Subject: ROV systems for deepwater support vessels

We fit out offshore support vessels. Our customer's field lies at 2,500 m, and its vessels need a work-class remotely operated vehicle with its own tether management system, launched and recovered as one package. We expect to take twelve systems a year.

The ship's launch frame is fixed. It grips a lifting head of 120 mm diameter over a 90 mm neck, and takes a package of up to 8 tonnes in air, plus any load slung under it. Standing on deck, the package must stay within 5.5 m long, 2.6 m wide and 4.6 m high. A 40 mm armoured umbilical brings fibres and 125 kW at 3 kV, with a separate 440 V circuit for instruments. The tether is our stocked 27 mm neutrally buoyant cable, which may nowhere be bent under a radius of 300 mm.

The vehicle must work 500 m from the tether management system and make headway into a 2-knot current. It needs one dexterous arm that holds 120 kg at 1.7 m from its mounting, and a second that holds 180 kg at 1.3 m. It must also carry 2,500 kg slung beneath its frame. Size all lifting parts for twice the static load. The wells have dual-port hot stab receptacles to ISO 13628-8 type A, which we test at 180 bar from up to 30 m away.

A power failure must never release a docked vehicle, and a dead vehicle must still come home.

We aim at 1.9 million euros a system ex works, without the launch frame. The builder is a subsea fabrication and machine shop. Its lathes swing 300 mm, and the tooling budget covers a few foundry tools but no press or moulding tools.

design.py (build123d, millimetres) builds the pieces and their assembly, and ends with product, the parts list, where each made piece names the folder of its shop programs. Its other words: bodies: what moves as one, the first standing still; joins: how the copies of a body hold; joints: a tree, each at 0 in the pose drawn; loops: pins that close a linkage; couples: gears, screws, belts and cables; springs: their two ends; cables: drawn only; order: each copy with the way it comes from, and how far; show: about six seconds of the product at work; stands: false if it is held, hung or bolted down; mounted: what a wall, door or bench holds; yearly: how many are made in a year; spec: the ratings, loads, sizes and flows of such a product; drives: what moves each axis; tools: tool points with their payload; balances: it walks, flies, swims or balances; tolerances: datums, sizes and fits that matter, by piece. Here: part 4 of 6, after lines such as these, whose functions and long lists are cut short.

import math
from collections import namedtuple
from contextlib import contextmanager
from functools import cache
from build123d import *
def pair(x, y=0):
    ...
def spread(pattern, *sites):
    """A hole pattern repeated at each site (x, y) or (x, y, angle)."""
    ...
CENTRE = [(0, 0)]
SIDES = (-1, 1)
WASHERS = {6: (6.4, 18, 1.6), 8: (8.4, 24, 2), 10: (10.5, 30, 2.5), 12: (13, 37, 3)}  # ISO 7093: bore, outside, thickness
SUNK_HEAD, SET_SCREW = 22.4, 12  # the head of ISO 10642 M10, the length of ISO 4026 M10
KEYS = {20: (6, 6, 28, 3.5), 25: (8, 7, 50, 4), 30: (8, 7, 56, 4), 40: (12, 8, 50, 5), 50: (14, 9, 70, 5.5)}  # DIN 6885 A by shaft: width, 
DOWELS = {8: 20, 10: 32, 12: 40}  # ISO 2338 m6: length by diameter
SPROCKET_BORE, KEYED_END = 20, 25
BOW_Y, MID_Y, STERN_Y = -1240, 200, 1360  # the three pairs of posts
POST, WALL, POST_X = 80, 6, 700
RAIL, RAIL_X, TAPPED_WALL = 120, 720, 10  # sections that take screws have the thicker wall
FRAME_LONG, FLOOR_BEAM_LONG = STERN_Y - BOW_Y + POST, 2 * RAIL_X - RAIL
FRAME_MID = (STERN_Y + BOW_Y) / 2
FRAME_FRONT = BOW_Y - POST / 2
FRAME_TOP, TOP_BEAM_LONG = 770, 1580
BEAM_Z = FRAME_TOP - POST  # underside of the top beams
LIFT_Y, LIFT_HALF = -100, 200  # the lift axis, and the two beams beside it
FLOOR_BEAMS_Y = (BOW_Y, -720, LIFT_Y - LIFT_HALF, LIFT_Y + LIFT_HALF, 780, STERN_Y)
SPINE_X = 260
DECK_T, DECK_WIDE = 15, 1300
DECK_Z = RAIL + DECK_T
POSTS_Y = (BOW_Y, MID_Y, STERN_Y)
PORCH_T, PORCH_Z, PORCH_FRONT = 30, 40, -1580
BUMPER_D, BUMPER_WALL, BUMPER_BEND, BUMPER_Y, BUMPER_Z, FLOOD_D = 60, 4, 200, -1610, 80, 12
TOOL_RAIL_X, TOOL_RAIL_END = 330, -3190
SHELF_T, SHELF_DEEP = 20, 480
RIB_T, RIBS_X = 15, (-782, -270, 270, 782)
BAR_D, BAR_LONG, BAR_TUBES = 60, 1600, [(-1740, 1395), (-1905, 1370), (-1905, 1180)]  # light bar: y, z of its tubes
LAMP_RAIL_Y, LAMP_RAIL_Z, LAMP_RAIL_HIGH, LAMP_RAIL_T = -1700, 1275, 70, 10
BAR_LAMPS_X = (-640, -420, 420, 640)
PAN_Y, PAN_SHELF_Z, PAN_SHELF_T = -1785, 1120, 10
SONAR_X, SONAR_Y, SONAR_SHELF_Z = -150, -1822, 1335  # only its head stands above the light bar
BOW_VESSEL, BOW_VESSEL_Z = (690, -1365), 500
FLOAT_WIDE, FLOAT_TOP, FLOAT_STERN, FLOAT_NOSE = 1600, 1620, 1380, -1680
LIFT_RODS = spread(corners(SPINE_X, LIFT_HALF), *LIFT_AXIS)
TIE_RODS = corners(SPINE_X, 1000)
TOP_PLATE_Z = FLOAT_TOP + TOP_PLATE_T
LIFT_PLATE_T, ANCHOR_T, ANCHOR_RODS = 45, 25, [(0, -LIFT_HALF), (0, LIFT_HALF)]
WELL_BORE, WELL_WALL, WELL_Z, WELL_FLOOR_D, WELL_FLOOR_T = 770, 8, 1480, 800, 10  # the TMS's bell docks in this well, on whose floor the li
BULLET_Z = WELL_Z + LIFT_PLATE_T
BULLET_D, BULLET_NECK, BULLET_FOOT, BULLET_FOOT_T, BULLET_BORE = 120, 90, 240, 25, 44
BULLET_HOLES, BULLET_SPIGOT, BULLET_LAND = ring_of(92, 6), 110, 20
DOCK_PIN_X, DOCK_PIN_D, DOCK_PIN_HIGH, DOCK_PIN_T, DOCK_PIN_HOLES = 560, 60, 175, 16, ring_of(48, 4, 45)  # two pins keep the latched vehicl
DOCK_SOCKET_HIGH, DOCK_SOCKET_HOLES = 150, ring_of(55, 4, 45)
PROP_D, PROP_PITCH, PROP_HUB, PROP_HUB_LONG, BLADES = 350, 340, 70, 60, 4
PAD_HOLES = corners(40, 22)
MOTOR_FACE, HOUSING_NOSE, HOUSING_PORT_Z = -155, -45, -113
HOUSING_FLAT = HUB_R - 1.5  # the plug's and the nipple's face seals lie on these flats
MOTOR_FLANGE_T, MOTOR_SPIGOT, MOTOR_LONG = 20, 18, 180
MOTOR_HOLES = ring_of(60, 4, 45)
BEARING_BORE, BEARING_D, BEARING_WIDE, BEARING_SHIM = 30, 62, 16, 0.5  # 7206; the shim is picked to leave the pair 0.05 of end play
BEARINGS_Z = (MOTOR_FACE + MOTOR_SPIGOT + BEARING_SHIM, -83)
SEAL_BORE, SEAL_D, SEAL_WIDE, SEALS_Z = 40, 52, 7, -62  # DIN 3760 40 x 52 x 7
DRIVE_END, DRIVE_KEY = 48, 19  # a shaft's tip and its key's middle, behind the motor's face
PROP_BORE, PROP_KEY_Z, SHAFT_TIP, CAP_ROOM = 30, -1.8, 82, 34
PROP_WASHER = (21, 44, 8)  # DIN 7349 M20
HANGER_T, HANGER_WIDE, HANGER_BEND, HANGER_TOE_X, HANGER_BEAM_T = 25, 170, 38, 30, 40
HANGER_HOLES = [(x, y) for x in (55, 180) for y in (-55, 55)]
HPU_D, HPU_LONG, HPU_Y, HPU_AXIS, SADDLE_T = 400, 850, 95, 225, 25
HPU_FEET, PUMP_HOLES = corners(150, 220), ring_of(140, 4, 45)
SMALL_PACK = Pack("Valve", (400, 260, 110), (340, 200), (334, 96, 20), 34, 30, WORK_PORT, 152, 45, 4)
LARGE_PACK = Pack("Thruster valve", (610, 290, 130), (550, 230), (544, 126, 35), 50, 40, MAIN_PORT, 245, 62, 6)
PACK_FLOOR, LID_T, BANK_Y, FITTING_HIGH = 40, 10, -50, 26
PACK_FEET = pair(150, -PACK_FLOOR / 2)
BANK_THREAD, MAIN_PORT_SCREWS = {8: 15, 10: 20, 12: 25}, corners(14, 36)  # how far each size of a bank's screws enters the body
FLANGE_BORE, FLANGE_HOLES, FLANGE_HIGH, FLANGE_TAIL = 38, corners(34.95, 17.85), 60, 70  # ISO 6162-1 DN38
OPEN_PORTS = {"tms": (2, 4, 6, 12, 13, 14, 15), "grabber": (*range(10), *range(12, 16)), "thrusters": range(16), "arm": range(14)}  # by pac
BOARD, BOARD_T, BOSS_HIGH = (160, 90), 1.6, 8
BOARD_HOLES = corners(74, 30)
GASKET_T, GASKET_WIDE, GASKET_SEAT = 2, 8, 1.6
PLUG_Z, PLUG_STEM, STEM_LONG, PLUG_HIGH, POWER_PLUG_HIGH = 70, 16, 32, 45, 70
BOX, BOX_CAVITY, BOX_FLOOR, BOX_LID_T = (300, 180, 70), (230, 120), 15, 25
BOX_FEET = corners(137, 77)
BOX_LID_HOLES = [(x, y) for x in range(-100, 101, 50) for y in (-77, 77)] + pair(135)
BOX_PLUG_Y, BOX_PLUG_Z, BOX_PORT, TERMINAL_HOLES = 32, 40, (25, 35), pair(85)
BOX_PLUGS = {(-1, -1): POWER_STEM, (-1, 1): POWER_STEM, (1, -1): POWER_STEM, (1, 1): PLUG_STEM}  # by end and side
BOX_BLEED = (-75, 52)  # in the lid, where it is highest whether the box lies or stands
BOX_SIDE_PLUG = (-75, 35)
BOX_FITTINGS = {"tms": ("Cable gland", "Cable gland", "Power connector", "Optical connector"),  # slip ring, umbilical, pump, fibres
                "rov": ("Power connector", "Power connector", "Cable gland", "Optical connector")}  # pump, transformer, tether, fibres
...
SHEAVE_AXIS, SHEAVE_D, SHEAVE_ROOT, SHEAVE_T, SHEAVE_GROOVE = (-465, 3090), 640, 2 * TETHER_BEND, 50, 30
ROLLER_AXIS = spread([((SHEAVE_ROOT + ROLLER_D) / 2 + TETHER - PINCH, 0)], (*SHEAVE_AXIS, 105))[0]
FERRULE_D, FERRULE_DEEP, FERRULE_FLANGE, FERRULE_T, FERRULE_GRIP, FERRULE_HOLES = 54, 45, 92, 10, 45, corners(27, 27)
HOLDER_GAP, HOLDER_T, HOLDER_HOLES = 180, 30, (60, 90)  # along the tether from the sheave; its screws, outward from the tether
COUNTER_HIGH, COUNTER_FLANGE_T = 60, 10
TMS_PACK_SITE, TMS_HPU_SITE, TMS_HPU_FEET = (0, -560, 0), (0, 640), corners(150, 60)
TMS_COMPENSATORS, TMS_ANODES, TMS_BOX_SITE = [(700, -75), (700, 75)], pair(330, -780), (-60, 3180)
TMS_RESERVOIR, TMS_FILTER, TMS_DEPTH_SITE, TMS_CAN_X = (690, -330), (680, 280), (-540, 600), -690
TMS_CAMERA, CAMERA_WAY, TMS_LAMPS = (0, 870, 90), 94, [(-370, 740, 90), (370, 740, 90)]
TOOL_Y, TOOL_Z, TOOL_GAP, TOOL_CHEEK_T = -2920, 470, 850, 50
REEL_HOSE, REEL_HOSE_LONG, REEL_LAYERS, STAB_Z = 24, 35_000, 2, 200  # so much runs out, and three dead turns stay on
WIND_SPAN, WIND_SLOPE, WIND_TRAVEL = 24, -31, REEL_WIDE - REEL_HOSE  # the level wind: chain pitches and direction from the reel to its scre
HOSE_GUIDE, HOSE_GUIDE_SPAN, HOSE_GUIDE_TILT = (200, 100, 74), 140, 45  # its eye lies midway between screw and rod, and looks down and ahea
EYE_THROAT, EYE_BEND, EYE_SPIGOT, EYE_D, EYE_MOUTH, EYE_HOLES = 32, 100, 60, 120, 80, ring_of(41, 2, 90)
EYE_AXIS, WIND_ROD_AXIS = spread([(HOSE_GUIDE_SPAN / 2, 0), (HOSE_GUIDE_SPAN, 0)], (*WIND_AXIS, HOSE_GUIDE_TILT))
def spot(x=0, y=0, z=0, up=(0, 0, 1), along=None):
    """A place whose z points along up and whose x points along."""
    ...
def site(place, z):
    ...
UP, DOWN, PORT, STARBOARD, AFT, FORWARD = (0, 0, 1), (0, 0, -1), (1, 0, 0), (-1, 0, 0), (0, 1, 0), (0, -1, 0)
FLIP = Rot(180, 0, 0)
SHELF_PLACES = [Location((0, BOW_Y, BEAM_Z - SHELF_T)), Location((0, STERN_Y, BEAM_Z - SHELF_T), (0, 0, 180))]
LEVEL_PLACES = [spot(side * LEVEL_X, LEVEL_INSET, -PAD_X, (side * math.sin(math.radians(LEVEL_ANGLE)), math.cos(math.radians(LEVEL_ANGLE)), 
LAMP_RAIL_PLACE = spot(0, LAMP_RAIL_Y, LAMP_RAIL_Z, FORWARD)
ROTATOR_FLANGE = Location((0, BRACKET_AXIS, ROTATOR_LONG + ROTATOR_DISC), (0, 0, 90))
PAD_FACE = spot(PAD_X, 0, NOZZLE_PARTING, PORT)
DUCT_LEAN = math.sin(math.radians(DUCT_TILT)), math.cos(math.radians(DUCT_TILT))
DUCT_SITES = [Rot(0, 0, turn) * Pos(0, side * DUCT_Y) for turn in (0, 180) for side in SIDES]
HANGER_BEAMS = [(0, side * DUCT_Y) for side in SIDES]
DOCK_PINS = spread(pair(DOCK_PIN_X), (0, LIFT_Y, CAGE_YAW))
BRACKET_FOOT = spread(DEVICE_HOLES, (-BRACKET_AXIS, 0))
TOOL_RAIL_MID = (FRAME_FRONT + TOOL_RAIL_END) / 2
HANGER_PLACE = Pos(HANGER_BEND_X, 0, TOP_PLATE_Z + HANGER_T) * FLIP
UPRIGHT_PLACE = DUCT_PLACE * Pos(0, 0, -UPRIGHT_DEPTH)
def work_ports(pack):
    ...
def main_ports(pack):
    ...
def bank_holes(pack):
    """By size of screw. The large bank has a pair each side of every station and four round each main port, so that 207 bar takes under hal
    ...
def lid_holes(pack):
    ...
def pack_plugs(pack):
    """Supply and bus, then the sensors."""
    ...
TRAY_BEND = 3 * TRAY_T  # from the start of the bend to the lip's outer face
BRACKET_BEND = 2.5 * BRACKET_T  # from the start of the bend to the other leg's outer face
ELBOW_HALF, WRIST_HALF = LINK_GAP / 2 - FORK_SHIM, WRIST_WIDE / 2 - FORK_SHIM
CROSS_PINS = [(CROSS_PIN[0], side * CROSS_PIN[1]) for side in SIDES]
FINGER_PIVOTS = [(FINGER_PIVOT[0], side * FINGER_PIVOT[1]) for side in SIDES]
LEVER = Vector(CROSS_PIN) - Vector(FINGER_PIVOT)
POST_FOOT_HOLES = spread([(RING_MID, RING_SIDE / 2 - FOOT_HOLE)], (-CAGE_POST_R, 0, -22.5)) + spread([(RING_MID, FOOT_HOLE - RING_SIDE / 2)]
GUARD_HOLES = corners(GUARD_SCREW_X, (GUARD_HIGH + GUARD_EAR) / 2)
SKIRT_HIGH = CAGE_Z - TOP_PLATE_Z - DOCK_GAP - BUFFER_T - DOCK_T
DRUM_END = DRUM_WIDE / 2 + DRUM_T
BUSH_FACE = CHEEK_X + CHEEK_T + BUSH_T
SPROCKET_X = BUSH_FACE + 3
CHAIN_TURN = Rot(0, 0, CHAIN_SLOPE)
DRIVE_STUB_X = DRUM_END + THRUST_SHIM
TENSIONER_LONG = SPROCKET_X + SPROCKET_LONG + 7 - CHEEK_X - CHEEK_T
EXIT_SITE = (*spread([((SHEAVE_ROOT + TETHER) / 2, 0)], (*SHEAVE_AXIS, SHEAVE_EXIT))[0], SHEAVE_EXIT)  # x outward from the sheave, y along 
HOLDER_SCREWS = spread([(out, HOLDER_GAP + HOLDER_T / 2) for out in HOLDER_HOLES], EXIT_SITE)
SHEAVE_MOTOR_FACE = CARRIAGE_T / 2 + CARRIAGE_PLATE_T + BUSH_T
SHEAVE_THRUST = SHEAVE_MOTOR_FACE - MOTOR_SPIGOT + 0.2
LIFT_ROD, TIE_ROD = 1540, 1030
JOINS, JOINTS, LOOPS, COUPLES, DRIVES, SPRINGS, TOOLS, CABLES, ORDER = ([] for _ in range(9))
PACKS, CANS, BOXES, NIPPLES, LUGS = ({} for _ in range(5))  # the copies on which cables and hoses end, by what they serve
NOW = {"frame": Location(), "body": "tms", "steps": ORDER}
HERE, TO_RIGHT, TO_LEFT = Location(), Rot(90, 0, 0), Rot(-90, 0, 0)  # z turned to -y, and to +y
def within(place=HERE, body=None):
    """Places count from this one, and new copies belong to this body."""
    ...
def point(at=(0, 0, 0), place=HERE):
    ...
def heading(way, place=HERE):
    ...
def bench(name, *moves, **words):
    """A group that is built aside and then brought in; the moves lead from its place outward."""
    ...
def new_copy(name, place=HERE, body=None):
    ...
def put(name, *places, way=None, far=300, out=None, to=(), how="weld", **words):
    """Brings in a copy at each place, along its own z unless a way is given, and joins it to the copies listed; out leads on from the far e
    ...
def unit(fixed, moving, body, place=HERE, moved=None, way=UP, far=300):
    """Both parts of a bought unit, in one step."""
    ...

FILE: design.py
def screws(size, long, face, points=CENTRE, out=None, lift=2):
    """Socket screws whose heads bear on a face."""
    return put(f"Screw M{size}x{long}", *[face * Pos(p) for p in points], far=long + lift, out=out)

def screws_on_plastic(size, long, face, points=CENTRE):
    """Screws on large washers, tightened to a quarter of their torque on steel."""
    put(f"Large washer M{size}", *[face * Pos(p) for p in points], far=20)
    screws(size, long, face * Pos(0, 0, WASHERS[size][2]), points)


def under(z):
    """A face that looks down; patterns on it go through mirrored()."""
    return Pos(0, 0, z) * FLIP


def mirrored(points):
    return [(x, -y) for x, y in points]


def joint(name, kind="hinge", axis=UP, at=(0, 0, 0), span=None, pose=0, **words):
    """A joint from the present body to the body of the same name; its span counts from the straight position."""
    JOINTS.append({"name": name, "type": kind, "on": NOW["body"], "moves": name, "at": point(at), "axis": heading(axis), **words})
    if span:
        JOINTS[-1]["range"] = [end - pose for end in span]


def drive(name, by, rated, speed, peak=None, brake=True):
    # Only the drum has a friction brake; in the arms a load-holding valve, and in the rotators a worm, does a brake's work
    DRIVES.append({"joint": name, "by": by, "rated": rated, "peak": peak or rated, "speed": speed, "brake": brake})


def pinned(pin, cap, grip, place, out=None):
    """A pin along z, centred on a place, with its cap and screw."""
    put(pin, place * Pos(0, 0, grip / 2), far=grip + 5)
    capped(cap, place * under(-grip / 2), out)


def capped(cap, end, out=None):
    put(cap, end, far=30, out=out)
    screws(8, 20, end * Pos(0, 0, CAP_THICK), out=out, lift=10)


def keyed(z, name="Key", shaft=KEYED_END):
    put(name, Pos(shaft / 2 - KEYS[shaft][3], 0, z), way=PORT, far=10)


def piston_motor(body, face, long):
    """A motor whose flange lies on a face that looks along -z; its screws are so long."""
    with bench("motor", (0, 0, -80)):
        parts = unit("Motor case", "Motor rotor", body, face)
        put("Motor O-ring", face * Pos(0, 0, 8), far=20)
    screws(8, long, face * under(-MOTOR_FLANGE_T), MOTOR_HOLES)
    return parts


def connector(place, name="Bulkhead connector"):
    put(name, place, far=STEM_LONG + 5)


def oil_ports(role, inlet, bleed):
    """A housing is filled through its nipple until oil comes from the plug at its top."""
    NIPPLES[role], = put("Oil fitting", inlet, far=30)
    put("Bleed plug", bleed, far=30)


def set_screw(shaft, place, out=None):
    """Its tip bears on a shaft that lies across a place."""
    put("Set screw", place * Pos(0, 0, shaft / 2 + SET_SCREW - 0.01), far=25, out=out)


def dowels(d, face, points, seats, far=None):
    """Pressed in until they are flush with a face."""
    put(f"Dowel {d}", *[face * Pos(*p, -DOWELS[d]) for p in points], far=far or DOWELS[d] + 2, to=seats, how="press")


def earth_stud(role, place, out=None):
    LUGS[role], = put("Earth lug", place, far=60, out=out)
    screws(8, 12, place * Pos(0, 0, 1), out=out, lift=50)


def device(name, face, thick, long=16, out=None):
    """A lamp, camera or sonar on the outer face of a plate."""
    put(name, face, far=30, out=out)
    screws(6, long, face * under(-thick), DEVICE_HOLES, out=out)


def device_on_plate(name, face):
    """The same on a plate of its own, which is screwed on from the device's side."""
    with within(face):
        with bench("device", (0, 0, 300)):
            put("Device plate")
            device(name, Pos(0, 0, DEVICE_PLATE_T), DEVICE_PLATE_T)
        screws(6, 16, Pos(0, 0, DEVICE_PLATE_T), DEVICE_PLATE_HOLES)


def bracket():
    """An angle bracket on z = 0, with its leg's outer face on x = 0."""
    put("Angle bracket", Pos(-BRACKET_BEND, 0, 0), far=30)
    screws(6, 16, Pos(0, 0, BRACKET_T), BRACKET_FOOT)


def fit_valve_pack(role, place, z, screw, thick, way):
    pack = LARGE_PACK if role == "thrusters" else SMALL_PACK
    (long, high, deep), board = pack.size, Pos(0, pack.board_y, PACK_FLOOR + BOSS_HIGH)
    with within(site(place, z)):
        with bench("valve pack", way), within(Pos(0, 0, high / 2) * TO_RIGHT):
            PACKS[role] = pack, *put(f"{pack.name} body")
            put(f"{pack.name} bank", Pos(0, 0, PACK_FLOOR))
            for size, points in bank_holes(pack).items():
                screws(size, pack.bank[2] + BANK_THREAD[size], Pos(0, 0, PACK_FLOOR + pack.bank[2]), points)
            put("Valve driver board", board)
            screws(4, 10, board * Pos(0, 0, BOARD_T), BOARD_HOLES)
            for plug in pack_plugs(pack):
                connector(spot(long / 2, *plug, PORT))
            oil_ports(role, spot(-long / 2, pack.board_y, PLUG_Z, STARBOARD), spot(0, high / 2, PLUG_Z, AFT))
            mains, adaptor = [Pos(port) * Rot(0, 180, 0) for port in main_ports(pack)], "Main adaptor" if pack is LARGE_PACK else "Port adaptor"
            put("Flange elbow" if pack is LARGE_PACK else "Main adaptor", *mains, far=20)
            for main in mains * (pack is LARGE_PACK):
                screws(12, 80, main * Pos(0, 0, FLANGE_HIGH), FLANGE_HOLES)
            for k, port in enumerate(work_ports(pack)):
                put(adaptor if k in OPEN_PORTS[role] else "Port plug", Pos(port) * FLIP, far=20)
            put(f"{pack.name} gasket", Pos(0, 0, deep - GASKET_SEAT))
            put(f"{pack.name} lid", Pos(0, 0, deep))
            screws(6, 25, Pos(0, 0, deep + LID_T), lid_holes(pack))
        screws(10, screw, under(-thick), mirrored(PACK_FEET))


def fill_box(role, name, deep):
    BOXES[role], = put(name)
    put("Terminal rail", Pos(0, 0, BOX_FLOOR))
    screws(4, 16, Pos(0, 0, BOX_FLOOR + 8), TERMINAL_HOLES)
    put("Junction gasket", Pos(0, 0, deep - GASKET_SEAT))


def fit_junction_box(role, place, way):
    lid = Pos(0, 0, BOX[2] + BOX_LID_T)
    with within(place):
        with bench("junction box", way):
            fill_box(role, "Junction box", BOX[2])
            for (end, side), name in zip(BOX_PLUGS, BOX_FITTINGS[role]):
                connector(spot(end * BOX[0] / 2, side * BOX_PLUG_Y, BOX_PLUG_Z, (end, 0, 0)), name)
            connector(spot(BOX_SIDE_PLUG[0], BOX[1] / 2, BOX_SIDE_PLUG[1], AFT))
            put("Junction lid", Pos(0, 0, BOX[2]))
            screws_on_plastic(6, 40, lid, BOX_LID_HOLES)
            oil_ports(f"{role} box", spot(BOX_PORT[0], BOX[1] / 2, BOX_PORT[1], AFT), lid * Pos(BOX_BLEED))
        screws_on_plastic(8, 90, Pos(0, 0, BOX[2]), BOX_FEET)


def fit_drum_box():
    """On the starboard flange; turned aft, it is opened from outside the cheek."""
    lid = Pos(0, 0, DRUM_BOX_DEEP + LID_T)
    with within(Pos(0, DRUM_BOX_R, -DRUM_END) * Rot(0, 180, 0)):
        with bench("drum box", (0, 0, 100)):
            fill_box("drum", "Drum box", DRUM_BOX_DEEP)
            for end in SIDES:
                connector(spot(end * BOX[0] / 2, -BOX_PLUG_Y, DRUM_BOX_PLUG_Z, (end, 0, 0)), "Cable gland")
            put("Drum box lid", Pos(0, 0, DRUM_BOX_DEEP))
            screws(6, 25, lid, BOX_LID_HOLES)
            put("Bleed plug", lid * Pos(BOX_BLEED), far=30)
        screws_on_plastic(8, 80, Pos(0, 0, DRUM_BOX_DEEP), BOX_FEET)


def fit_can(role, x, y, z, screw, thick, modules):
    """It slides in from its own side, and is opened on the bench."""
    with bench("can", (math.copysign(700, x), 0, 0)), within(spot(x, y, z + CAN_AXIS, AFT, STARBOARD)):
        put("Can tube")
        for end, name in zip((HERE, Rot(0, 180, 0)), ("Can connector cap", "Can cap")):
            put("Can cradle", end * Pos(0, 0, (CAN_LONG - CRADLE_T) / 2), far=40)
            with within(end * Pos(0, 0, CAN_LONG / 2)):
                with bench("can end", (0, 0, CAN_LONG)):
                    cap, = put(name)
                    put("Can O-ring", Pos(0, 0, -CAP_SPIGOT / 2), way=DOWN, far=30)
                    if end is HERE:
                        for k, plug in enumerate(CAP_PLUGS):
                            connector(Pos(*plug, CAP_T), "Optical connector" if k == FIBRE_PLUG else "Bulkhead connector")
                        earth_stud(f"{role} can", Pos(*CAN_EARTH, CAP_T))
                        CANS[role] = cap, fill_tray(modules)
                screws(8, 60, Pos(0, 0, CAP_T), CAP_HOLES)
    screws(10, screw, under(z - thick), mirrored(spread(CRADLE_FEET, *cradle_sites(x, y))))
    with within(site(can_bracket_site(x, y), z)):
        bracket()
        screws(6, 16, spot(-BRACKET_T, 0, BRACKET_AXIS, STARBOARD, UP), DEVICE_HOLES)


def fill_tray(modules):
    with within(spot(0, -TRAY_DROP, -CAP_SPIGOT - TRAY_BEND, AFT, UP)):
        tray, = put("Can tray", way=STARBOARD, far=40)
        screws(6, 16, spot(TRAY_BEND - TRAY_T, 0, 0, STARBOARD, FORWARD), TRAY_FEET)
        put("Tray shoe", spot(-TRAY_SHOE_X, 0, 0, PORT), way=DOWN, far=30)
        screws(4, 16, Location((-TRAY_SHOE_X, 0, TRAY_T), (0, 0, 90)), TRAY_SHOE_HOLES)
        put("Board spacer", *[Pos(x - TRAY_BOARD_X, y, TRAY_T) for x, y in BOARD_HOLES], far=20)
        put("Controller board", Pos(-TRAY_BOARD_X, 0, TRAY_T + BOSS_HIGH), far=40)
        screws(4, 16, Pos(-TRAY_BOARD_X, 0, TRAY_T + BOSS_HIGH + BOARD_T), BOARD_HOLES)
        for name, x in zip(modules, TRAY_MODULES_X):
            put(name, Pos(-x, 0, TRAY_T), far=100)
            screws(4, 10, Pos(-x, 0, TRAY_T + 4), MODULE_HOLES)
    return tray


def fit_vessels(name, sites, z, thick, long, out=None):
    put(name, *[site(place, z) for place in sites], far=40, out=out)
    screws(10, long, under(z - thick), mirrored(spread(VESSEL_FEET, *sites)))


def fit_anodes(sites, z):
    for place in sites:
        out = (0, math.copysign(700, place[1]), 0)
        put("Anode", site(place, z), far=120, out=out)
        screws(10, 40, site(place, z + 30), ANODE_HOLES, out=out, lift=100)


def fit_bullet(y, z, kind):
    with bench("bullet", (0, 0, 300)):
        bullet = put(kind.name, Pos(0, y, z), far=40, to=put("Bullet foot", Pos(0, y, z)))
        if kind is LOWER_BULLET:
            put("Bullet collar", Pos(0, y, z + kind.shoulder), far=100, to=bullet)
        put(f"{kind.cable} stiffener", Pos(0, y, z + kind.shoulder + kind.head), far=40, to=bullet, how="glue")
        put(f"{kind.cable} termination", Pos(0, y, z), to=bullet, how="glue", in_place="poured")
    screws(20, 50, Pos(0, y, z + BULLET_FOOT_T), BULLET_HOLES)
    return bullet


def fit_ferrule(seat):
    """An end of the guide tube, screwed to the face of its seat."""
    with within(seat):
        with bench("tube end", (0, 0, FERRULE_DEEP + 5)):
            put("Guide tube end", far=FERRULE_GRIP + 5, to=put("Tube ferrule"), how="crimp")
        screws(6, 25, Pos(0, 0, FERRULE_T), FERRULE_HOLES)


# ---------------------------------------------------------------- the TMS

TOP_HAT = Location((0, LIFT_Y, 0), (0, 0, CAGE_YAW))
LATCHES_OPEN = {f"latch {k}": LATCH_TRAVEL for k in (1, 2, 3)}
UNHOOKED = {"drum": -1}  # the winch can lift the vehicle off the dogs only in water
FACETS = [Rot(0, 0, angle) for angle in range(0, 360, 45)]
HOLDER_PLACE = spot(0, 0, 0, PORT) * site(EXIT_SITE, 0) * spot(0, HOLDER_GAP, 0, AFT)


def weld_cage():
    def weld_ring(z, up, along, beams):
        ring = []
        for k, facet in enumerate(FACETS):
            ring += put("Ring segment", facet * spot(RING_MID, 0, z, up, along), way=tuple((facet * Pos(PORT)).position), to=ring[-1:] + (ring[:1] if k == 7 else []) + (beams if k % 4 == 0 else []))
        return ring

    low = put("Low beam", *[Pos(0, side * LOW_BEAM_Y, CAGE_Z + RING / 2) for side in SIDES])
    bottom = weld_ring(CAGE_Z + RING / 2, UP, AFT, low)
    floor = put("Cage floor", Pos(0, 0, CAGE_Z + RING), to=low)
    skirt = put("Docking skirt", Pos(0, 0, CAGE_Z - SKIRT_HIGH), way=DOWN, to=low)
    dock = put("Docking ring", Pos(0, 0, TOP_PLATE_Z + DOCK_GAP + BUFFER_T), way=DOWN, to=skirt)
    cheeks = put("Winch cheek", spot(CHEEK_X, 0, 0, PORT), spot(-CHEEK_X - CHEEK_T, 0, 0, PORT), way=UP, to=floor)
    put("Fairlead bridge", Pos(0, 0, FAIRLEAD_Z), way=AFT, far=900, to=cheeks)
    high = put("High beam", *[Pos(0, side * HIGH_BEAM_Y, CAGE_TOP - HIGH_BEAM / 2) for side in SIDES], to=cheeks)
    weld_ring(CAGE_TOP - RING / 2, DOWN, FORWARD, high)
    put("Crown plate", Pos(0, 0, CAGE_TOP), to=high)
    put("Docking buffer", Pos(0, 0, TOP_PLATE_Z + DOCK_GAP), way=DOWN, to=dock, how="glue")
    for facet, segment in zip(FACETS, bottom):
        put("Rubbing strip", facet * spot(RING_MID, 0, CAGE_Z - STRIP_T, UP, AFT), way=DOWN, to=[segment], how="glue")


def fit_latch(dog):
    with bench("latch", (0, 0, 80)):
        ram = unit("Latch barrel", "Latch rod", dog, Pos(LATCH_RAM_X, 0, 0))
        spring, = put("Latch spring", spot(LATCH_RAM_X, 0, DOG[2] / 2, STARBOARD), far=120)
        with within(body=dog):
            put("Latch dog", far=60)
    screws(10, 25, Pos(LATCH_RAM_X, 0, 10), LATCH_RAM_HOLES, lift=600)
    put("Latch guide", Pos(GUIDE_X, 0, 0), far=60)
    screws(10, 80, Pos(GUIDE_X, 0, GUIDE_HIGH), GUIDE_HOLES)
    joint(dog, "slide", PORT, (GUIDE_X, 0, DOG[2] / 2), (0, LATCH_TRAVEL), after=UNHOOKED)
    drive(dog, ram, 3600, 20, brake=False)
    SPRINGS.append({"copy": spring, "from": ["tms", point((LATCH_RAM_X, 0, DOG[2] / 2))], "to": [dog, point((DOG_NOSE + DOG[0], 0, DOG[2] / 2))]})


def equip_cage_floor():
    below = CAGE_Z + RING
    put("Docking cone", Pos(0, 0, below), way=DOWN)
    screws(12, 45, Pos(0, 0, FLOOR_Z), BELL_HOLES)
    put("Docking socket", *[Pos(x, y, below) for x, y in pair(DOCK_PIN_X)], way=DOWN)
    screws(10, 45, Pos(0, 0, FLOOR_Z), spread(DOCK_SOCKET_HOLES, *pair(DOCK_PIN_X)))
    with within(site(TMS_CAMERA, FLOOR_Z)):  # it hangs through the floor, so that it clears the vehicle at any heading
        with bench("device", (0, 0, 300)):
            put("Device plate")
            device("Camera", FLIP, DEVICE_PLATE_T)
        screws(6, 16, Pos(0, 0, DEVICE_PLATE_T), DEVICE_PLATE_HOLES)
    for lamp in TMS_LAMPS:
        device("Work lamp", site(lamp, below) * FLIP, FLOOR_T, 30)
    device("Depth sensor", site(TMS_DEPTH_SITE, FLOOR_Z), FLOOR_T, 30)
    put("Fairlead", Pos(0, 0, FAIRLEAD_Z), way=DOWN, far=30, out=(0, -1200, 0))
    screws_on_plastic(8, 25, under(FAIRLEAD_Z - FAIRLEAD_FLANGE_T), FAIRLEAD_HOLES)
    fit_ferrule(Pos(0, 0, FAIRLEAD_Z + FAIRLEAD_T))
    for k, angle in enumerate(LATCH_ANGLES, 1):
        with within(Location((0, 0, FLOOR_Z), (0, 0, angle))):
            fit_latch(f"latch {k}")
    with bench("TMS power unit", (0, 0, 300)), within(site(TMS_HPU_SITE, FLOOR_Z)):
        put("TMS power unit")
        earth_stud("tms power unit", spot(-260, *TMS_HPU_EARTH, STARBOARD, FORWARD))
    screws(10, 40, under(below), mirrored(spread(TMS_HPU_FEET, TMS_HPU_SITE)))
    fit_valve_pack("tms", TMS_PACK_SITE, FLOOR_Z, 40, FLOOR_T, (0, -500, 0))
    for name, sites in (("Compensator", TMS_COMPENSATORS), ("Reservoir", [TMS_RESERVOIR]), ("Oil filter", [TMS_FILTER])):
        fit_vessels(name, sites, FLOOR_Z, FLOOR_T, 40)
    fit_anodes(TMS_ANODES, FLOOR_Z)
    earth_stud("cage", site((*FLOOR_EARTH, 90), FLOOR_Z), (-700, 0, 0))
    fit_can("tms", TMS_CAN_X, 0, FLOOR_Z, 40, FLOOR_T, ["TMS power supply", "Fibre multiplexer"])


def both_ends(z):
    """Two faces that look away from each other, z from the middle."""
    return [Pos(0, 0, z), under(-z)]


def fit_sheave(plate_place):
    outer = CARRIAGE_T / 2 + CARRIAGE_PLATE_T
    axis, roller = spot(0, *SHEAVE_AXIS, PORT), spot(0, *ROLLER_AXIS, PORT)
    put("Carriage plate", plate_place * Pos(0, 0, CARRIAGE_T / 2), far=600)
    screws(10, 35, plate_place * Pos(0, 0, outer), CARRIAGE_HOLES)
    with within(axis):
        joint("sheave")
        put("Shaft bush", Pos(0, 0, outer), far=40)
        with within(body="sheave"):
            put("Sheave shaft", far=160)
            put("Sheave spacer", Pos(0, 0, SHEAVE_T / 2), way=DOWN, far=120)
            keyed(0, "Sheave key", SHAFT_D)
            put("Sheave", way=DOWN, far=120)
            put("Sheave spacer", under(-SHEAVE_T / 2), far=60)
            keyed(SHEAVE_MOTOR_FACE + DRIVE_KEY)
        with within(FLIP):
            drive("sheave", piston_motor("sheave", Pos(0, 0, -SHEAVE_MOTOR_FACE), 65), 148, 270, brake=False)
    with within(roller):
        joint("pinch roller")
        with within(body="pinch roller"):
            put("Pinch roller", way=AFT, far=100)
    put("Short pin", roller * Pos(0, 0, outer), far=110)
    with bench("tube holder", (-100, 0, 0)), within(HOLDER_PLACE):
        put("Tube holder")
        fit_ferrule(Pos(0, 0, HOLDER_T))
    screws(10, 35, plate_place * Pos(0, 0, outer), HOLDER_SCREWS)
    put("Carriage plate", plate_place * Pos(0, 0, -outer), way=STARBOARD, far=600)
    screws(10, 35, plate_place * under(-outer), mirrored(CARRIAGE_HOLES + HOLDER_SCREWS))
    capped("Pin cap", roller * under(-outer))
    put("Shaft bush", axis * under(-outer), far=60)
    with within(body="sheave"):
        capped("Large cap", axis * under(-SHEAVE_THRUST))
    put("Tether counter", axis * under(-outer - BUSH_T), far=30)
    screws(8, 55, axis * under(-outer - BUSH_T - COUNTER_FLANGE_T), MOTOR_HOLES)


def fit_spooler():
    axis, across = spot(0, *SCREW_AXIS, PORT), spot(0, 0, 0, PORT)
    with within(axis):
        joint("spooling screw")
    joint("carriage", "slide", PORT, (0, *SCREW_AXIS), (-SPOOL_TRAVEL, SPOOL_TRAVEL))
    with bench("spooler", (0, -700, 0)):
        with within(body="spooling screw"):
            screw, nut = unit("Spooling screw", "Spooling nut", "carriage", axis * CHAIN_TURN, axis)
        with within(body="carriage"):
            put("Carriage block", across * Pos(0, 0, -CARRIAGE_T / 2), way=STARBOARD, far=620)
            screws(8, 35, axis * Pos(0, 0, CARRIAGE_T / 2 + 15), NUT_HOLES)
            put("Guide bush", *[across * Pos(rod) for rod in GUIDE_RODS], far=160)
            fit_sheave(across)
    for end in both_ends(CHEEK_X + CHEEK_T):
        put("Shaft bush", axis * end, far=100)
        screws(8, 45, axis * end * Pos(0, 0, BUSH_T), MOTOR_HOLES)
    for y, z in GUIDE_RODS:
        put("Guide rod", Pos(0, y, z), way=STARBOARD, far=1100)
        for end in both_ends(CHEEK_X + CHEEK_T):
            capped("Rod cap", spot(0, y, z, PORT) * end)
    COUPLES.append({"follows": "carriage", "drive": "spooling screw", "ratio": TETHER / 360, "between": [nut, screw], "unit": True})


def build_drum():
    core = put("Drum core", Pos(0, 0, -DRUM_WIDE / 2))
    flanges = put("Drum flange", *both_ends(DRUM_WIDE / 2), to=core)
    seat = put("Wheel seat", Pos(0, 0, DRUM_END), to=flanges[:1])
    hand_hole = Vector(HAND_HOLES[5]) - Vector(0, -CLEAT_R)
    put("Tether cleat", Pos(0, -CLEAT_R, -DRUM_WIDE / 2), path=[heading(move) for move in ((0, 0, 5), hand_hole, (0, 0, -150))])
    screws(10, 35, under(-DRUM_END), spread(CLEAT_HOLES, (0, CLEAT_R)))
    fit_drum_box()
    JOINS.append([*put("Wound tether", in_place="wound"), *core, "linked"])
    face = Pos(0, 0, DRUM_END + WHEEL_SEAT_T)
    wheel, = put("Drum wheel", face)
    screws(12, 65, face * Pos(0, 0, WHEEL_T), WHEEL_HOLES)
    dowels(10, face * Pos(0, 0, DOWELS[10] / 2), WHEEL_DOWELS, seat, WHEEL_T + DOWELS[10])
    return wheel


def fit_drum():
    with within(spot(0, *DRUM_AXIS, PORT)):
        joint("drum", after=LATCHES_OPEN)
        with bench("drum", (1300, 0, 0)), within(CHAIN_TURN, "drum"):
            wheel = build_drum()
        with within(CHAIN_TURN, "drum"):
            put("Thrust shim", Pos(0, 0, DRUM_END))
            put("Drive stub", Pos(0, 0, DRIVE_STUB_X))
            screws(12, 40, Pos(0, 0, DRIVE_STUB_X + STUB_T), STUB_HOLES)
            put("Hollow stub", under(-DRUM_END))
            screws(12, 35, under(-DRUM_END - STUB_T), STUB_HOLES)
        for end in both_ends(CHEEK_X + CHEEK_T):
            put("Drum bush", end, far=140)
            screws_on_plastic(12, 45, end * Pos(0, 0, BUSH_T), DRUM_BUSH_HOLES)
        unit("Slip ring stator", "Slip ring rotor", "drum", under(-BUSH_FACE), CHAIN_TURN * under(-BUSH_FACE), DOWN, 60)
        screws(8, 30, under(-BUSH_FACE - 12), SLIP_RING_HOLES)
        earth_stud("slip ring", under(-BUSH_FACE - 185) * Location(SLIP_RING_EARTH, (0, 0, 180)))
    with within(spot(0, *PINION_AXIS, PORT)):
        joint("pinion")
        mesh = Rot(0, 0, (180 - CHAIN_SLOPE * WHEEL_TEETH) / PINION_TEETH)
        with within(body="pinion"):
            pinion, = put("Pinion", mesh * Pos(0, 0, PINION_X), way=FORWARD, far=100, out=(1000, 0, 0))
        motor = unit("Winch motor case", "Winch motor shaft", "pinion", Pos(0, 0, CHEEK_X + CHEEK_T), mesh * Pos(0, 0, CHEEK_X + CHEEK_T), far=120)
        screws(12, 30, Pos(0, 0, CHEEK_X + CHEEK_T + 18), WINCH_HOLES)
        with within(body="pinion"):
            set_screw(PINION_BORE, mesh * spot(0, 0, PINION_X + PINION_SCREW_Z, STARBOARD), (1000, 0, 0))
    COUPLES.append({"follows": "pinion", "drive": "drum", "ratio": -WHEEL_TEETH / PINION_TEETH, "between": [pinion, wheel]})
    drive("drum", motor, 1800, 108)  # it pulls 330 kgf on the top layer, which draws in a vehicle that weighs nothing in water; in air the latch carries it
    sprockets = []
    for body, axis in (("spooling screw", SCREW_AXIS), ("drum", DRUM_AXIS)):
        with within(spot(0, *axis, PORT) * CHAIN_TURN, body):
            keyed(SPROCKET_X + SPROCKET_LONG / 2, "Sprocket key", SPROCKET_BORE)
            sprockets += put("Sprocket", Pos(0, 0, SPROCKET_X), far=50)
            capped("Pin cap", Pos(0, 0, SPROCKET_X + SPROCKET_LONG))
    chain, = put("Chain", spot(SPROCKET_X + SPROCKET_LONG - SPROCKET_T / 2, *SCREW_AXIS, PORT) * CHAIN_TURN, in_place="wound")
    COUPLES.append({"follows": "spooling screw", "drive": "drum", "between": sprockets, "belt": chain})
    with within(spot(CHEEK_X + CHEEK_T, *TENSIONER_AXIS, PORT) * CHAIN_TURN):
        put("Chain tensioner", far=100)
        screws_on_plastic(12, 90, Pos(TENSIONER_THROW, 0, TENSIONER_LONG))


def close_cage():
    low, middle = CAGE_Z + RING, (CAGE_Z + CAGE_TOP) / 2
    for facet in FACETS:
        with within(facet * Rot(0, 0, 22.5) * Pos(CAGE_POST_R, 0, middle)):
            feet = [Pos(0, 0, low - middle), under(middle - low)]
            with bench("post", (200, 0, 0)):
                post = put("Cage post", spot(0, 0, 0, AFT, UP))
                for foot, way in zip(feet, (DOWN, UP)):
                    put("Post foot", foot, way=way, to=post)
            for foot in feet:
                screws(10, 20, foot * Pos(0, 0, FOOT_T), POST_FOOT_HOLES, out=(400, 0, 0))
    for facet in FACETS:
        face = facet * spot(CAGE_FLATS / 2, 0, middle, PORT)
        with within(face), bench("guard", (0, 0, 300)):
            put("Guard rail", Pos(0, 0, GUARD_T + GUARD_RAIL_T / 2), to=put("Guard"))
        screws(8, 12, face * Pos(0, 0, GUARD_T), GUARD_HOLES)
    put("Grating", Pos(0, 0, CAGE_TOP))
    screws(8, 16, Pos(0, 0, CAGE_TOP + GRATING_T), GRATING_HOLES)


# ---------------------------------------------------------------- the vehicle


def weld_frame():
    beams = put("Floor beam", *[Pos(0, y, RAIL - POST / 2) for y in FLOOR_BEAMS_Y])
    deck = put("Deck", Pos(0, 0, RAIL), to=beams)
    porch = put("Porch", Pos(0, 0, PORCH_Z - PORCH_T), way=DOWN, to=beams[:1])
    posts, upright = {}, lambda x, y, z: spot(x, y, (z + BEAM_Z) / 2, (x / abs(x), 0, 0), UP)
    for side in SIDES:
        outward, along = (side, 0, 0), (0, side, 0)
        rail = put("Bottom rail", spot(side * RAIL_X, FRAME_MID, RAIL / 2, UP, along), way=outward, to=beams)
        caps = put("Rail cap", *[spot(side * RAIL_X, FRAME_MID + end * FRAME_LONG / 2, RAIL / 2, (0, end, 0), (-end, 0, 0)) for end in SIDES], to=rail)
        posts[side] = put("Frame post", *[upright(side * POST_X, y, RAIL) for y in POSTS_Y], way=UP, to=rail)
        tool_rail = put("Tool rail", spot(side * TOOL_RAIL_X, TOOL_RAIL_MID, RAIL - POST / 2, UP, AFT), to=beams[:1] + porch)
        put("Porch bumper", spot(side * RAIL_X, FRAME_FRONT - WALL, BUMPER_Z, (0, 0, -side), FORWARD), way=UP, to=caps[:1] + tool_rail)
        put("Vessel shelf", spot(side * BOW_VESSEL[0], BOW_VESSEL[1], BOW_VESSEL_Z - DECK_T * (side > 0), (0, 0, side), outward), way=FORWARD, to=posts[side][:1])
    columns = put("Lift column", *[upright(x, y, DECK_Z) for x, y in LIFT_RODS], way=UP, to=deck)
    tops = [put("Top beam", Pos(0, y, BEAM_Z + POST / 2), to=[posts[side][k] for side in SIDES])[0] for k, y in ((0, BOW_Y), (2, STERN_Y))]
    spines = []
    for side in SIDES:
        spines += put("Spine", spot(side * SPINE_X, FRAME_MID, BEAM_Z + POST / 2, UP, AFT), to=tops + [c for c, (x, y) in zip(columns, LIFT_RODS) if x * side > 0])
        put("Outrigger", Pos(side * (SPINE_X + POST_X + POST) / 2, MID_Y, BEAM_Z + POST / 2), to=[spines[-1], posts[side][1]])
    for place, top in zip(SHELF_PLACES, tops):
        put("Thruster shelf", place, way=DOWN, to=[top] + spines)
    ribs = [put("Bow cheek" if abs(x) > POST_X else "Bow rib", spot(x - RIB_T / 2, 0, 0, PORT), way=FORWARD, to=tops[:1])[0] for x in RIBS_X]
    put("Light bar tube", *[Pos(0, y, z) for y, z in BAR_TUBES], way=PORT, far=1700, to=ribs)
    put("Lamp rail", LAMP_RAIL_PLACE, way=AFT, far=50, to=ribs)
    put("Camera shelf", Pos(0, PAN_Y, PAN_SHELF_Z), way=DOWN, to=ribs[1:3])
    put("Sonar shelf", Pos(0, SONAR_Y, SONAR_SHELF_Z), to=ribs[1:3])


def fit_power_unit():
    with within(Pos(0, HPU_Y, DECK_Z + SADDLE_T)):
        put("Motor saddle", *[Pos(0, y, -SADDLE_T) for x, y in HPU_FEET[1:3]], far=40)
        with bench("power unit", (0, 0, 20), (0, 2100, 0)):
            put("Power unit motor")
            flange = spot(0, -HPU_LONG / 2, HPU_AXIS, FORWARD)
            put("Tandem pump", flange)
            screws(12, 50, flange * Pos(0, 0, 25), PUMP_HOLES)
            earth_stud("pump motor", spot(HPU_EARTH[0], HPU_LONG / 2, HPU_AXIS + HPU_EARTH[1], AFT, STARBOARD))
        screws(16, 70, under(-SADDLE_T - DECK_T), HPU_FEET)

def fit_tank():
    rim_z = TANK_BASE_T + TANK_HIGH
    lid_z = rim_z + TANK_RIM_T
    with within(site(TANK_SITE, DECK_Z)):
        with bench("tank", (0, 700, 0)):
            base = put("Tank base")
            wall = put("Tank wall", spot(0, 0, TANK_BASE_T + TANK_HIGH / 2, PORT, UP), way=UP, to=base)
            put("Tank rim", Pos(0, 0, rim_z), to=wall)
            put("Transformer", Pos(0, 0, TANK_BASE_T), far=420)
            screws(8, 20, Pos(0, 0, TANK_BASE_T + 10), TRANSFORMER_FEET)
            put("Tank gasket", Pos(0, 0, lid_z - GASKET_SEAT))
            put("Tank lid", Pos(0, 0, lid_z))
            with within(Pos(0, 0, lid_z + TANK_LID_T)):
                screws(6, 30, HERE, TANK_LID_HOLES)
                for plug, name in zip(TANK_PLUGS, ("Power connector", "Bulkhead connector")):
                    connector(Pos(plug), name)
                oil_ports("tank", Pos(TANK_PORT), Pos(TANK_BLEED))
                earth_stud("tank", Location(TANK_EARTH, (0, 0, 180)))
        screws(10, 35, under(-DECK_T), TANK_FEET)


def build_thruster(name):
    joint(name)
    with within(body=name):
        put("Propeller shaft")
        keyed(MOTOR_FACE - DRIVE_KEY)
    races = []
    for z in BEARINGS_Z:
        races += unit("Bearing outer ring", "Bearing inner ring", name, Pos(0, 0, z), far=SHAFT_TIP - z + 5)[:1]
        if z == BEARINGS_Z[0]:
            with within(body=name):
                put("Bearing spacer", Pos(0, 0, z + BEARING_WIDE))
    housing = put("Bearing housing", to=races, how="press")
    put("Bearing shim", Pos(0, 0, BEARINGS_Z[0] - BEARING_SHIM), way=DOWN, far=100)
    oil_ports(name, spot(-HOUSING_FLAT, 0, HOUSING_PORT_Z, STARBOARD), spot(HOUSING_FLAT, 0, HOUSING_PORT_Z, PORT))
    put("Oil seal", Pos(0, 0, SEALS_Z), to=housing, how="press")
    put("Sea seal", Pos(0, 0, SEALS_Z + SEAL_WIDE), to=housing, how="press")
    with within(body=name):
        put("Seal sleeve", Pos(0, 0, BEARINGS_Z[1] + BEARING_WIDE))
        keyed(PROP_KEY_Z, "Propeller key", PROP_BORE)
    put("Thruster nozzle")
    with within(body=name):
        put("Propeller")
        put("Thick washer", Pos(0, 0, PROP_HUB_LONG / 2), far=60)
        put("Lock nut", Pos(0, 0, PROP_HUB_LONG / 2 + PROP_WASHER[2]), far=60)
        put("Propeller cap", Pos(0, 0, PROP_HUB_LONG / 2), far=60)
    drive(name, piston_motor(name, Pos(0, 0, MOTOR_FACE), 100), 148, 1400 * 6, brake=False)


LEVEL_THRUSTERS = [f"{end} thruster {side}" for end in ("bow", "stern") for side in (1, 2)]
UPRIGHT_THRUSTERS = [f"vertical thruster {k}" for k in (1, 2, 3, 4)]


def fit_level_thrusters():
    names = iter(LEVEL_THRUSTERS)
    for shelf in SHELF_PLACES:
        for side, place in zip(SIDES, LEVEL_PLACES):
            with within(shelf):
                with bench("thruster", (0, -270, 0), (-side * 60, 0, 0), (0, -800, 0)), within(place):
                    build_thruster(next(names))
                screws(10, 40, place * PAD_FACE * Pos(0, 0, SHELF_T), PAD_HOLES)


def fit_upright_thrusters():
    for duct, name in zip(DUCT_SITES, UPRIGHT_THRUSTERS):
        with within(duct):
            with bench("thruster", (-500 * DUCT_LEAN[0], 0, 500 * DUCT_LEAN[1])):
                with within(UPRIGHT_PLACE):
                    build_thruster(name)
                put("Thruster hanger", HANGER_PLACE, way=STARBOARD, far=60)
                screws(10, 45, UPRIGHT_PLACE * PAD_FACE * Pos(0, 0, HANGER_T), PAD_HOLES)
            screws(12, 70, Pos(0, 0, TOP_PLATE_Z + HANGER_T), HANGER_HOLES)


def fit_deck_lamps():
    for place, name in zip(BRACKET_SITES, ("Work lamp", "Work lamp", "Work lamp", "Camera")):
        with within(site(place, DECK_Z)):
            with bench("lamp", (500, 0, 0)):
                put("Angle bracket", Pos(-BRACKET_BEND, 0, 0))
                device(name, spot(0, 0, BRACKET_AXIS, PORT, UP), BRACKET_T)
            screws(6, 16, Pos(0, 0, BRACKET_T), BRACKET_FOOT, out=(600, 0, 0), lift=130)


def fit_light_bar():
    device_on_plate("Sonar", site((SONAR_X, SONAR_Y, 90), SONAR_SHELF_Z + PAN_SHELF_T))
    with within(spot(0, PAN_Y, PAN_SHELF_Z, DOWN, FORWARD)):
        fit_rotator("camera pan", (-170, 170), PAN_SHELF_T, 20)
        with within(ROTATOR_FLANGE, "camera pan"):
            bracket()
            with within(spot(-BRACKET_T, 0, BRACKET_AXIS, STARBOARD, UP)):
                fit_rotator("camera tilt", (-90, 90), BRACKET_T, 16)
                with within(ROTATOR_FLANGE, "camera tilt"):
                    bracket()
                    device("Camera", spot(-BRACKET_T, 0, BRACKET_AXIS, STARBOARD, UP), BRACKET_T)
    for x in (0, *BAR_LAMPS_X):
        device_on_plate("Lamp" if x else "Camera", LAMP_RAIL_PLACE * Location((x, 0, LAMP_RAIL_T), (0, 0, 90)))


def fit_rotator(name, span, thick, long):
    joint(name, span=span)
    drive(name, unit("Rotator case", "Rotator output", name, moved=Rot(0, 0, 90), far=40), 14, 30, 20)
    screws(6, long, under(-thick), DEVICE_HOLES)


def fit_float():
    with bench("float", (0, 0, 900)):
        core = put("Float core")
        ends = put("Bow core", way=FORWARD, to=core, how="glue") + put("Stern core", way=AFT, to=core, how="glue")
        put("Float skin", to=core + ends, how="glue", in_place="poured")
    for name, rods in (("Lift sleeve", LIFT_RODS), ("Float sleeve", TIE_RODS)):
        put(name, *[spot(x, y, FRAME_TOP, PORT, UP) for x, y in rods], way=UP, far=900)
    with bench("top plate", (0, 0, 300)):
        top = put("Top plate", Pos(0, 0, FLOAT_TOP))
        put("Hanger beam", *[Pos(x, y, FLOAT_TOP - HANGER_BEAM_T / 2) for x, y in HANGER_BEAMS], way=DOWN, to=top)
        wall = put("Well wall", Pos(0, LIFT_Y, WELL_Z), way=DOWN, to=top)
        put("Well floor", Pos(0, 0, WELL_Z - WELL_FLOOR_T), way=DOWN, to=wall)
    put("Docking pin", *[Pos(x, y, TOP_PLATE_Z) for x, y in DOCK_PINS])
    screws(10, 30, Pos(0, 0, TOP_PLATE_Z + DOCK_PIN_T), spread(DOCK_PIN_HOLES, *DOCK_PINS))
    put("Lift plate", Pos(0, LIFT_Y, WELL_Z))
    beam, shelf = RAIL - POST, BEAM_Z - SHELF_T
    put("Rod anchor", *[Pos(x, y, beam) * FLIP for x, y in pair(SPINE_X, LIFT_Y)], far=30)
    put("Lift rod", *[Pos(x, y, beam - ANCHOR_T + 1 + LIFT_ROD) for x, y in LIFT_RODS], far=LIFT_ROD)
    put("Tie rod", *[Pos(x, y, (shelf + TOP_PLATE_Z + TIE_ROD) / 2) for x, y in TIE_RODS], far=TIE_ROD)
    seats = [(Pos(x, y, BULLET_Z), None) for x, y in LIFT_RODS]
    seats += [(face, (-x, math.copysign(800, y), 0)) for x, y in TIE_RODS for face in (Pos(x, y, TOP_PLATE_Z), Pos(x, y, shelf) * FLIP)]
    for face, out in seats:
        put("Washer", face, far=38, out=out)
        put("Lock nut", face * Pos(0, 0, 3), far=32, out=out)


# ---------------------------------------------------------------- the arms

ACROSS_LINK = (0, -1, 0)  # a hinge about this lifts the link


def cheeks_at(gap, thick):
    """Two like plates, drawn in x and z, each side of a gap."""
    return [Pos(0, -gap / 2, 0) * TO_RIGHT, Pos(0, gap / 2 + thick, 0) * TO_RIGHT]


def flanks(half):
    """The faces to the right and left of a link, looking outward."""
    return [Pos(0, -half, 0) * TO_RIGHT, Pos(0, half, 0) * TO_LEFT]


def lifted(x, z, angle):
    return Pos(x, 0, z) * Rot(0, -angle, 0)


def fit_clips(half, sites):
    """Hose clips on a link's left flank, their eyes toward its back."""
    for x, z in sites:
        foot = spot(x, half, z, AFT, STARBOARD)
        put("Hose clip", foot, far=20)
        screws(6, 12, foot * Pos(0, 0, 2))


def fit_turret(arm, pose, span):
    turret = f"{arm} azimuth"
    joint(turret, span=span, pose=pose["azimuth"])
    actuator = unit("Azimuth case", "Azimuth output", turret, moved=Rot(0, 0, pose["azimuth"]), far=200)
    drive(turret, actuator, 1200, 30)
    screws(10, 40, Pos(0, 0, 20), BASE_HOLES)
    with within(Rot(0, 0, pose["azimuth"]), turret):
        with bench("turret", (0, 0, 150)):
            fork = put("Turret", Pos(0, 0, TURRET_Z))
            put("Pivot bush", *[Pos(SHOULDER[0], 0, SHOULDER[1]) * face for face in flanks(TURRET_GAP / 2 + TURRET_T)], far=30, to=fork, how="press")
        put("Washer M16", *[Pos(*p, TURRET_Z + TURRET_T) for p in TURRET_HOLES], far=100)
        screws(16, 40, Pos(0, 0, TURRET_Z + TURRET_T + 3), TURRET_HOLES)
        dowels(12, Pos(0, 0, TURRET_Z + TURRET_T), TURRET_DOWELS, actuator[1:])


def fit_shoulder(arm, pose, span, build_link):
    """The link on its pin, and the cylinder that lifts it."""
    link, barrel, rod = f"{arm} shoulder", f"{arm} cylinder", f"{arm} piston"
    rod_eye = spread([(RAM_PIN, 0)], (*SHOULDER, pose["shoulder"]))[0]
    slope = math.degrees(math.atan2(rod_eye[1] - RAM_FOOT[1], rod_eye[0] - RAM_FOOT[0]))
    lengths = [math.dist(spread([(RAM_PIN, 0)], (*SHOULDER, angle))[0], RAM_FOOT) for angle in span]
    joint(link, axis=ACROSS_LINK, at=(SHOULDER[0], 0, SHOULDER[1]), span=span, pose=pose["shoulder"])
    with within(body=link):
        with bench("link", (400, 0, 0)), within(lifted(*SHOULDER, pose["shoulder"])):
            build_link()
        pinned("Shoulder pin", "Large cap", LINK_GAP + 2 * LINK_T, lifted(*SHOULDER, 0) * TO_LEFT, out=(600, 0, 0))
    joint(barrel, axis=ACROSS_LINK, at=(RAM_FOOT[0], 0, RAM_FOOT[1]))
    with within(body=barrel):
        with within(lifted(*RAM_FOOT, slope)):
            joint(rod, "slide", PORT, (200, 0, 0), lengths, math.dist(rod_eye, RAM_FOOT))
        with bench("cylinder", (300, 0, 0)):
            ram = unit("Shoulder barrel", "Shoulder rod", rod, lifted(*RAM_FOOT, slope), lifted(*rod_eye, slope), PORT)
            for part, body, eye, gap in zip(ram, (barrel, rod), (RAM_FOOT, rod_eye), (TURRET_GAP, LINK_GAP)):
                with within(lifted(*eye, 0), body):
                    put("Eye bush", *flanks((gap - EYE_PLAY) / 2 - EYE_BUSH_LONG), far=40, to=[part], how="press")
    pinned("Turret pin", "Pin cap", TURRET_GAP + 2 * TURRET_T, lifted(*RAM_FOOT, 0) * TO_LEFT, out=(600, 0, 0))
    with within(lifted(*rod_eye, 0), link):
        pinned("Link pin", "Pin cap", LINK_GAP + 2 * LINK_T, TO_LEFT)
        LOOPS.append({"between": [rod, link], "at": point(), "axis": heading(ACROSS_LINK)})
    eyes = [Vector(spread([(RAM_PIN, 0)], (*SHOULDER, angle))[0]) for angle in range(span[0], span[1] + 1, 5)]
    levers = [(eye - Vector(RAM_FOOT)).normalized().cross(Vector(RAM_FOOT) - Vector(SHOULDER)).length for eye in eyes]
    push = OIL_PRESSURE * math.pi * RAM_BORE ** 2 / 4
    drive(link, ram, round(push * min(levers) / 1000), 30, round(push * max(levers) / 1000))  # at its shortest and its longest lever


def build_hand(arm, cylinder, finger, reach, payload, way, shims=()):
    """The roll motor, with the jaw on it."""
    hand, head = f"{arm} roll", f"{arm} jaw"
    joint(hand, axis=PORT)
    with bench("hand", way):
        drive(hand, unit("Roll case", "Roll output", hand), 170, 210, brake=False)
        for face in shims:
            put("Roll shim", face, far=10)
        with within(Pos(ROLL_FACE, 0, 0), hand):
            joint(head, "slide", PORT, (JAW_RAM_LONG, 0, 0), (0, JAW_STROKE[arm]))
            drive(head, unit(f"{cylinder} barrel", f"{cylinder} rod", head, way=PORT), 19000, 10)
            screws(8, 25, spot(12, 0, 0, PORT), ROLL_HOLES)
            with within(Pos(JAW_RAM_LONG, 0, 0)):
                body, = put("Jaw body", way=PORT)
                screws(8, 25, spot(JAW_BASE, 0, 0, PORT), JAW_HOLES)
                TOOLS.append({"on": body, "at": point((FINGER_PIVOT[0] + reach, 0, 0)), "payload_kg": payload})
                with within(body=head):
                    crosshead = put("Crosshead", way=PORT, far=80)
                for k, (pivot, cross, turn) in enumerate(zip(FINGER_PIVOTS, CROSS_PINS, (FLIP, HERE)), 1):
                    with within(Pos(pivot) * turn):
                        joint(f"{arm} finger {k}")
                        with bench("finger", (0, 70, 0)), within(body=f"{arm} finger {k}"):
                            put("Finger bush", Pos(0, 0, -FINGER_T / 2), far=50, to=put(finger), how="press")
                        LOOPS.append({"between": [f"{arm} finger {k}", head], "type": "slot", "at": point(LEVER), "axis": heading(UP), "along": heading(LEVER.normalized())})
                    pinned("Finger pin", "Small cap", JAW_HIGH, Pos(pivot))
                    with within(body=head):
                        put("Cross pin", Pos(*cross, -18), far=60, to=crosshead, how="press")


def build_wrist():
    """From the pitch axis outward."""
    joint("arm pitch", axis=ACROSS_LINK, span=(-90, 90), pose=ARM_POSE["pitch"])
    with bench("wrist", (200, 0, 0)):
        pitch = lifted(0, 0, ARM_POSE["pitch"])
        parts = [new_copy("Wrist case", pitch, "arm pitch"), new_copy("Wrist output")]
        NOW["steps"].append({"put": parts})
        drive("arm pitch", parts, 740, 45)
        put("Wrist shim", *flanks(WRIST_HALF), far=10)
        with within(pitch, "arm pitch"):
            put("Wrist knuckle", spot(WRIST_FOOT, 0, 0, PORT))
            screws(10, 30, spot(WRIST_FOOT - WRIST_T, 0, 0, STARBOARD), WRIST_FEET)
            with within(Pos(KNUCKLE_SPAN, 0, 0)):
                joint("arm yaw", span=(-90, 90), pose=ARM_POSE["yaw"])
                yaw, backward = Rot(0, 0, ARM_POSE["yaw"]), TO_RIGHT * Rot(0, 0, 180)
                actuator = unit("Wrist case", "Wrist output", "arm yaw", backward, yaw * TO_RIGHT, PORT)
                drive("arm yaw", actuator, 740, 45)
                screws(10, 30, backward * spot(WRIST_FOOT - WRIST_T, 0, 0, STARBOARD), WRIST_FEET)
                with within(yaw, "arm yaw"):
                    put("Wrist shim", *both_ends(WRIST_HALF), far=10)
                    for face in both_ends(WRIST_WIDE / 2):
                        put("Wrist yoke", face, far=30)
                        screws(8, 25, face * Pos(0, 0, WRIST_T), WRIST_HOLES)
                        dowels(8, face * Pos(0, 0, WRIST_T), WRIST_DOWELS, actuator[1:])
                    with within(Pos(ROLL_X, 0, 0)):
                        build_hand("arm", "Jaw", "Arm finger", 90, 120, (150, 0, 0))
                        for face in both_ends(WRIST_WIDE / 2 + WRIST_T):
                            screws(8, 25, face, ROLL_SIDE_HOLES)
    for face in flanks(WRIST_WIDE / 2 + WRIST_T):
        screws(8, 25, face, WRIST_HOLES)
        dowels(8, face, WRIST_DOWELS, parts[1:])


def weld_upper_arm():
    spine = put("Arm spine", Pos(sum(ARM_SPINE) / 2, 0, ARM_SPINE_Z))
    put("Right arm plate", Pos(0, -LINK_GAP / 2, 0) * TO_RIGHT, to=spine)
    put("Left arm plate", Pos(0, LINK_GAP / 2, 0) * TO_RIGHT, way=AFT, to=spine)
    fit_clips(LINK_GAP / 2 + LINK_T, ARM_CLIPS)


def fit_forearm():
    elbow = lifted(0, 0, ARM_POSE["elbow"])
    joint("arm elbow", axis=ACROSS_LINK, span=(-160, 110), pose=ARM_POSE["elbow"])
    with bench("forearm", (0, 0, -200)):
        parts = [new_copy("Elbow case", elbow, "arm elbow"), new_copy("Elbow output")]
        NOW["steps"].append({"put": parts})
        drive("arm elbow", parts, 1400, 30)
        put("Elbow shim", *flanks(ELBOW_HALF), far=10)
        with within(elbow, "arm elbow"):
            put("Lug shim", *flanks(WRIST_HALF), far=10)
            with bench("forearm frame", (150, 0, 0)):
                spine = put("Forearm spine", Pos(sum(FOREARM_SPINE) / 2, 0, 0))
                put("Forearm plate", *flanks(WRIST_WIDE / 2), to=spine)
            put("Sunk screw", *[face * Pos(p) for face in flanks(WRIST_WIDE / 2 + WRIST_T) for p in LUG_HOLES], far=32)
            fit_clips(WRIST_WIDE / 2 + WRIST_T, [FOREARM_CLIP])
            with within(Pos(FOREARM, 0, 0)):
                build_wrist()
    for face in flanks(LINK_GAP / 2 + LINK_T):
        screws(10, 35, face, ELBOW_HOLES)
        dowels(10, face, ELBOW_DOWELS, parts[1:])


def build_boom():
    ram = "grabber extend"
    tube = put("Boom tube", Pos(sum(BOOM_X) / 2, 0, BOOM_Z))
    for cheek, way in zip(cheeks_at(LINK_GAP, LINK_T), (FORWARD, AFT)):
        put("Boom plate", cheek, way=way, to=tube)
    fit_clips(LINK_GAP / 2 + LINK_T, [BOOM_CLIP])
    with within(Pos(0, 0, BOOM_Z)):
        for x in COLLARS_X:
            put("Boom collar", spot(x, 0, 0, PORT))
            for face in both_ends(BOOM / 2):
                screws(6, 8, face, [(x + COLLAR_LONG / 2, y) for y in COLLAR_PEGS])
        joint(ram, "slide", PORT, (COLLARS_X[1], 0, 0), (0, EXTEND_STROKE))
        with within(body=ram):
            put("Boom ram", Pos(sum(RAM_X) / 2, 0, 0), way=PORT, far=600)
        drive(ram, unit("Extend barrel", "Extend rod", ram, *[Pos(x, 0, 0) for x in EXTEND_PINS], STARBOARD, 750), 15000, 100)
        pinned("Link pin", "Pin cap", LINK_GAP + 2 * LINK_T, Pos(EXTEND_PINS[0], 0, 0) * TO_RIGHT)
        with within(body=ram):
            pinned("Short pin", "Pin cap", RAM, Pos(EXTEND_PINS[1], 0, 0) * TO_RIGHT)
            with within(Pos(RAM_X[1] - ROLL_LONG, 0, 0)):
                build_hand("grabber", "Grabber jaw", "Grabber finger", 130, 180, (150, 0, 0), both_ends(WRIST_WIDE / 2))
                for face in both_ends(RAM / 2):
                    screws(8, 20, face, ROLL_SIDE_HOLES)


ARM_BASE, GRABBER_BASE = (spot(side * ARM_X, ARM_Y, PORCH_Z, UP, FORWARD) for side in SIDES)


def fit_arms():
    with within(ARM_BASE):
        fit_turret("arm", ARM_POSE, (-120, 120))
        with within(Rot(0, 0, ARM_POSE["azimuth"]), "arm azimuth"):
            fit_shoulder("arm", ARM_POSE, (-40, 80), weld_upper_arm)
            with within(lifted(*SHOULDER, ARM_POSE["shoulder"]) * Pos(UPPER_ARM, 0, 0), "arm shoulder"):
                fit_forearm()
    with within(GRABBER_BASE):
        fit_turret("grabber", GRABBER_POSE, (-60, 60))
        with within(Rot(0, 0, GRABBER_POSE["azimuth"]), "grabber azimuth"):
            fit_shoulder("grabber", GRABBER_POSE, (-5, 38), build_boom)  # the controller's limits: beyond them, at its parked heading, it meets the tool rail or the hanging camera


# ---------------------------------------------------------------- the tool, and the whole

TOOL_PLACE = spot(0, TOOL_Y, TOOL_Z, STARBOARD, FORWARD)
WIND_TURN = Rot(0, 0, WIND_SLOPE)
EYE_PLACE = site((*EYE_AXIS, HOSE_GUIDE_TILT), -WIND_TRAVEL / 2) * TO_RIGHT
HOSE_BEND = EYE_BEND + REEL_HOSE / 2
HOSE_CORNER = ((REEL_HOSE - EYE_THROAT) / 2, 0, HOSE_BEND * math.tan(math.radians(HOSE_GUIDE_TILT / 2)))  # in the eye, where the hose turns plumb
HOSE_FALL = (TOOL_PLACE * EYE_PLACE * Pos(HOSE_CORNER)).position - Vector(0, 0, 60)
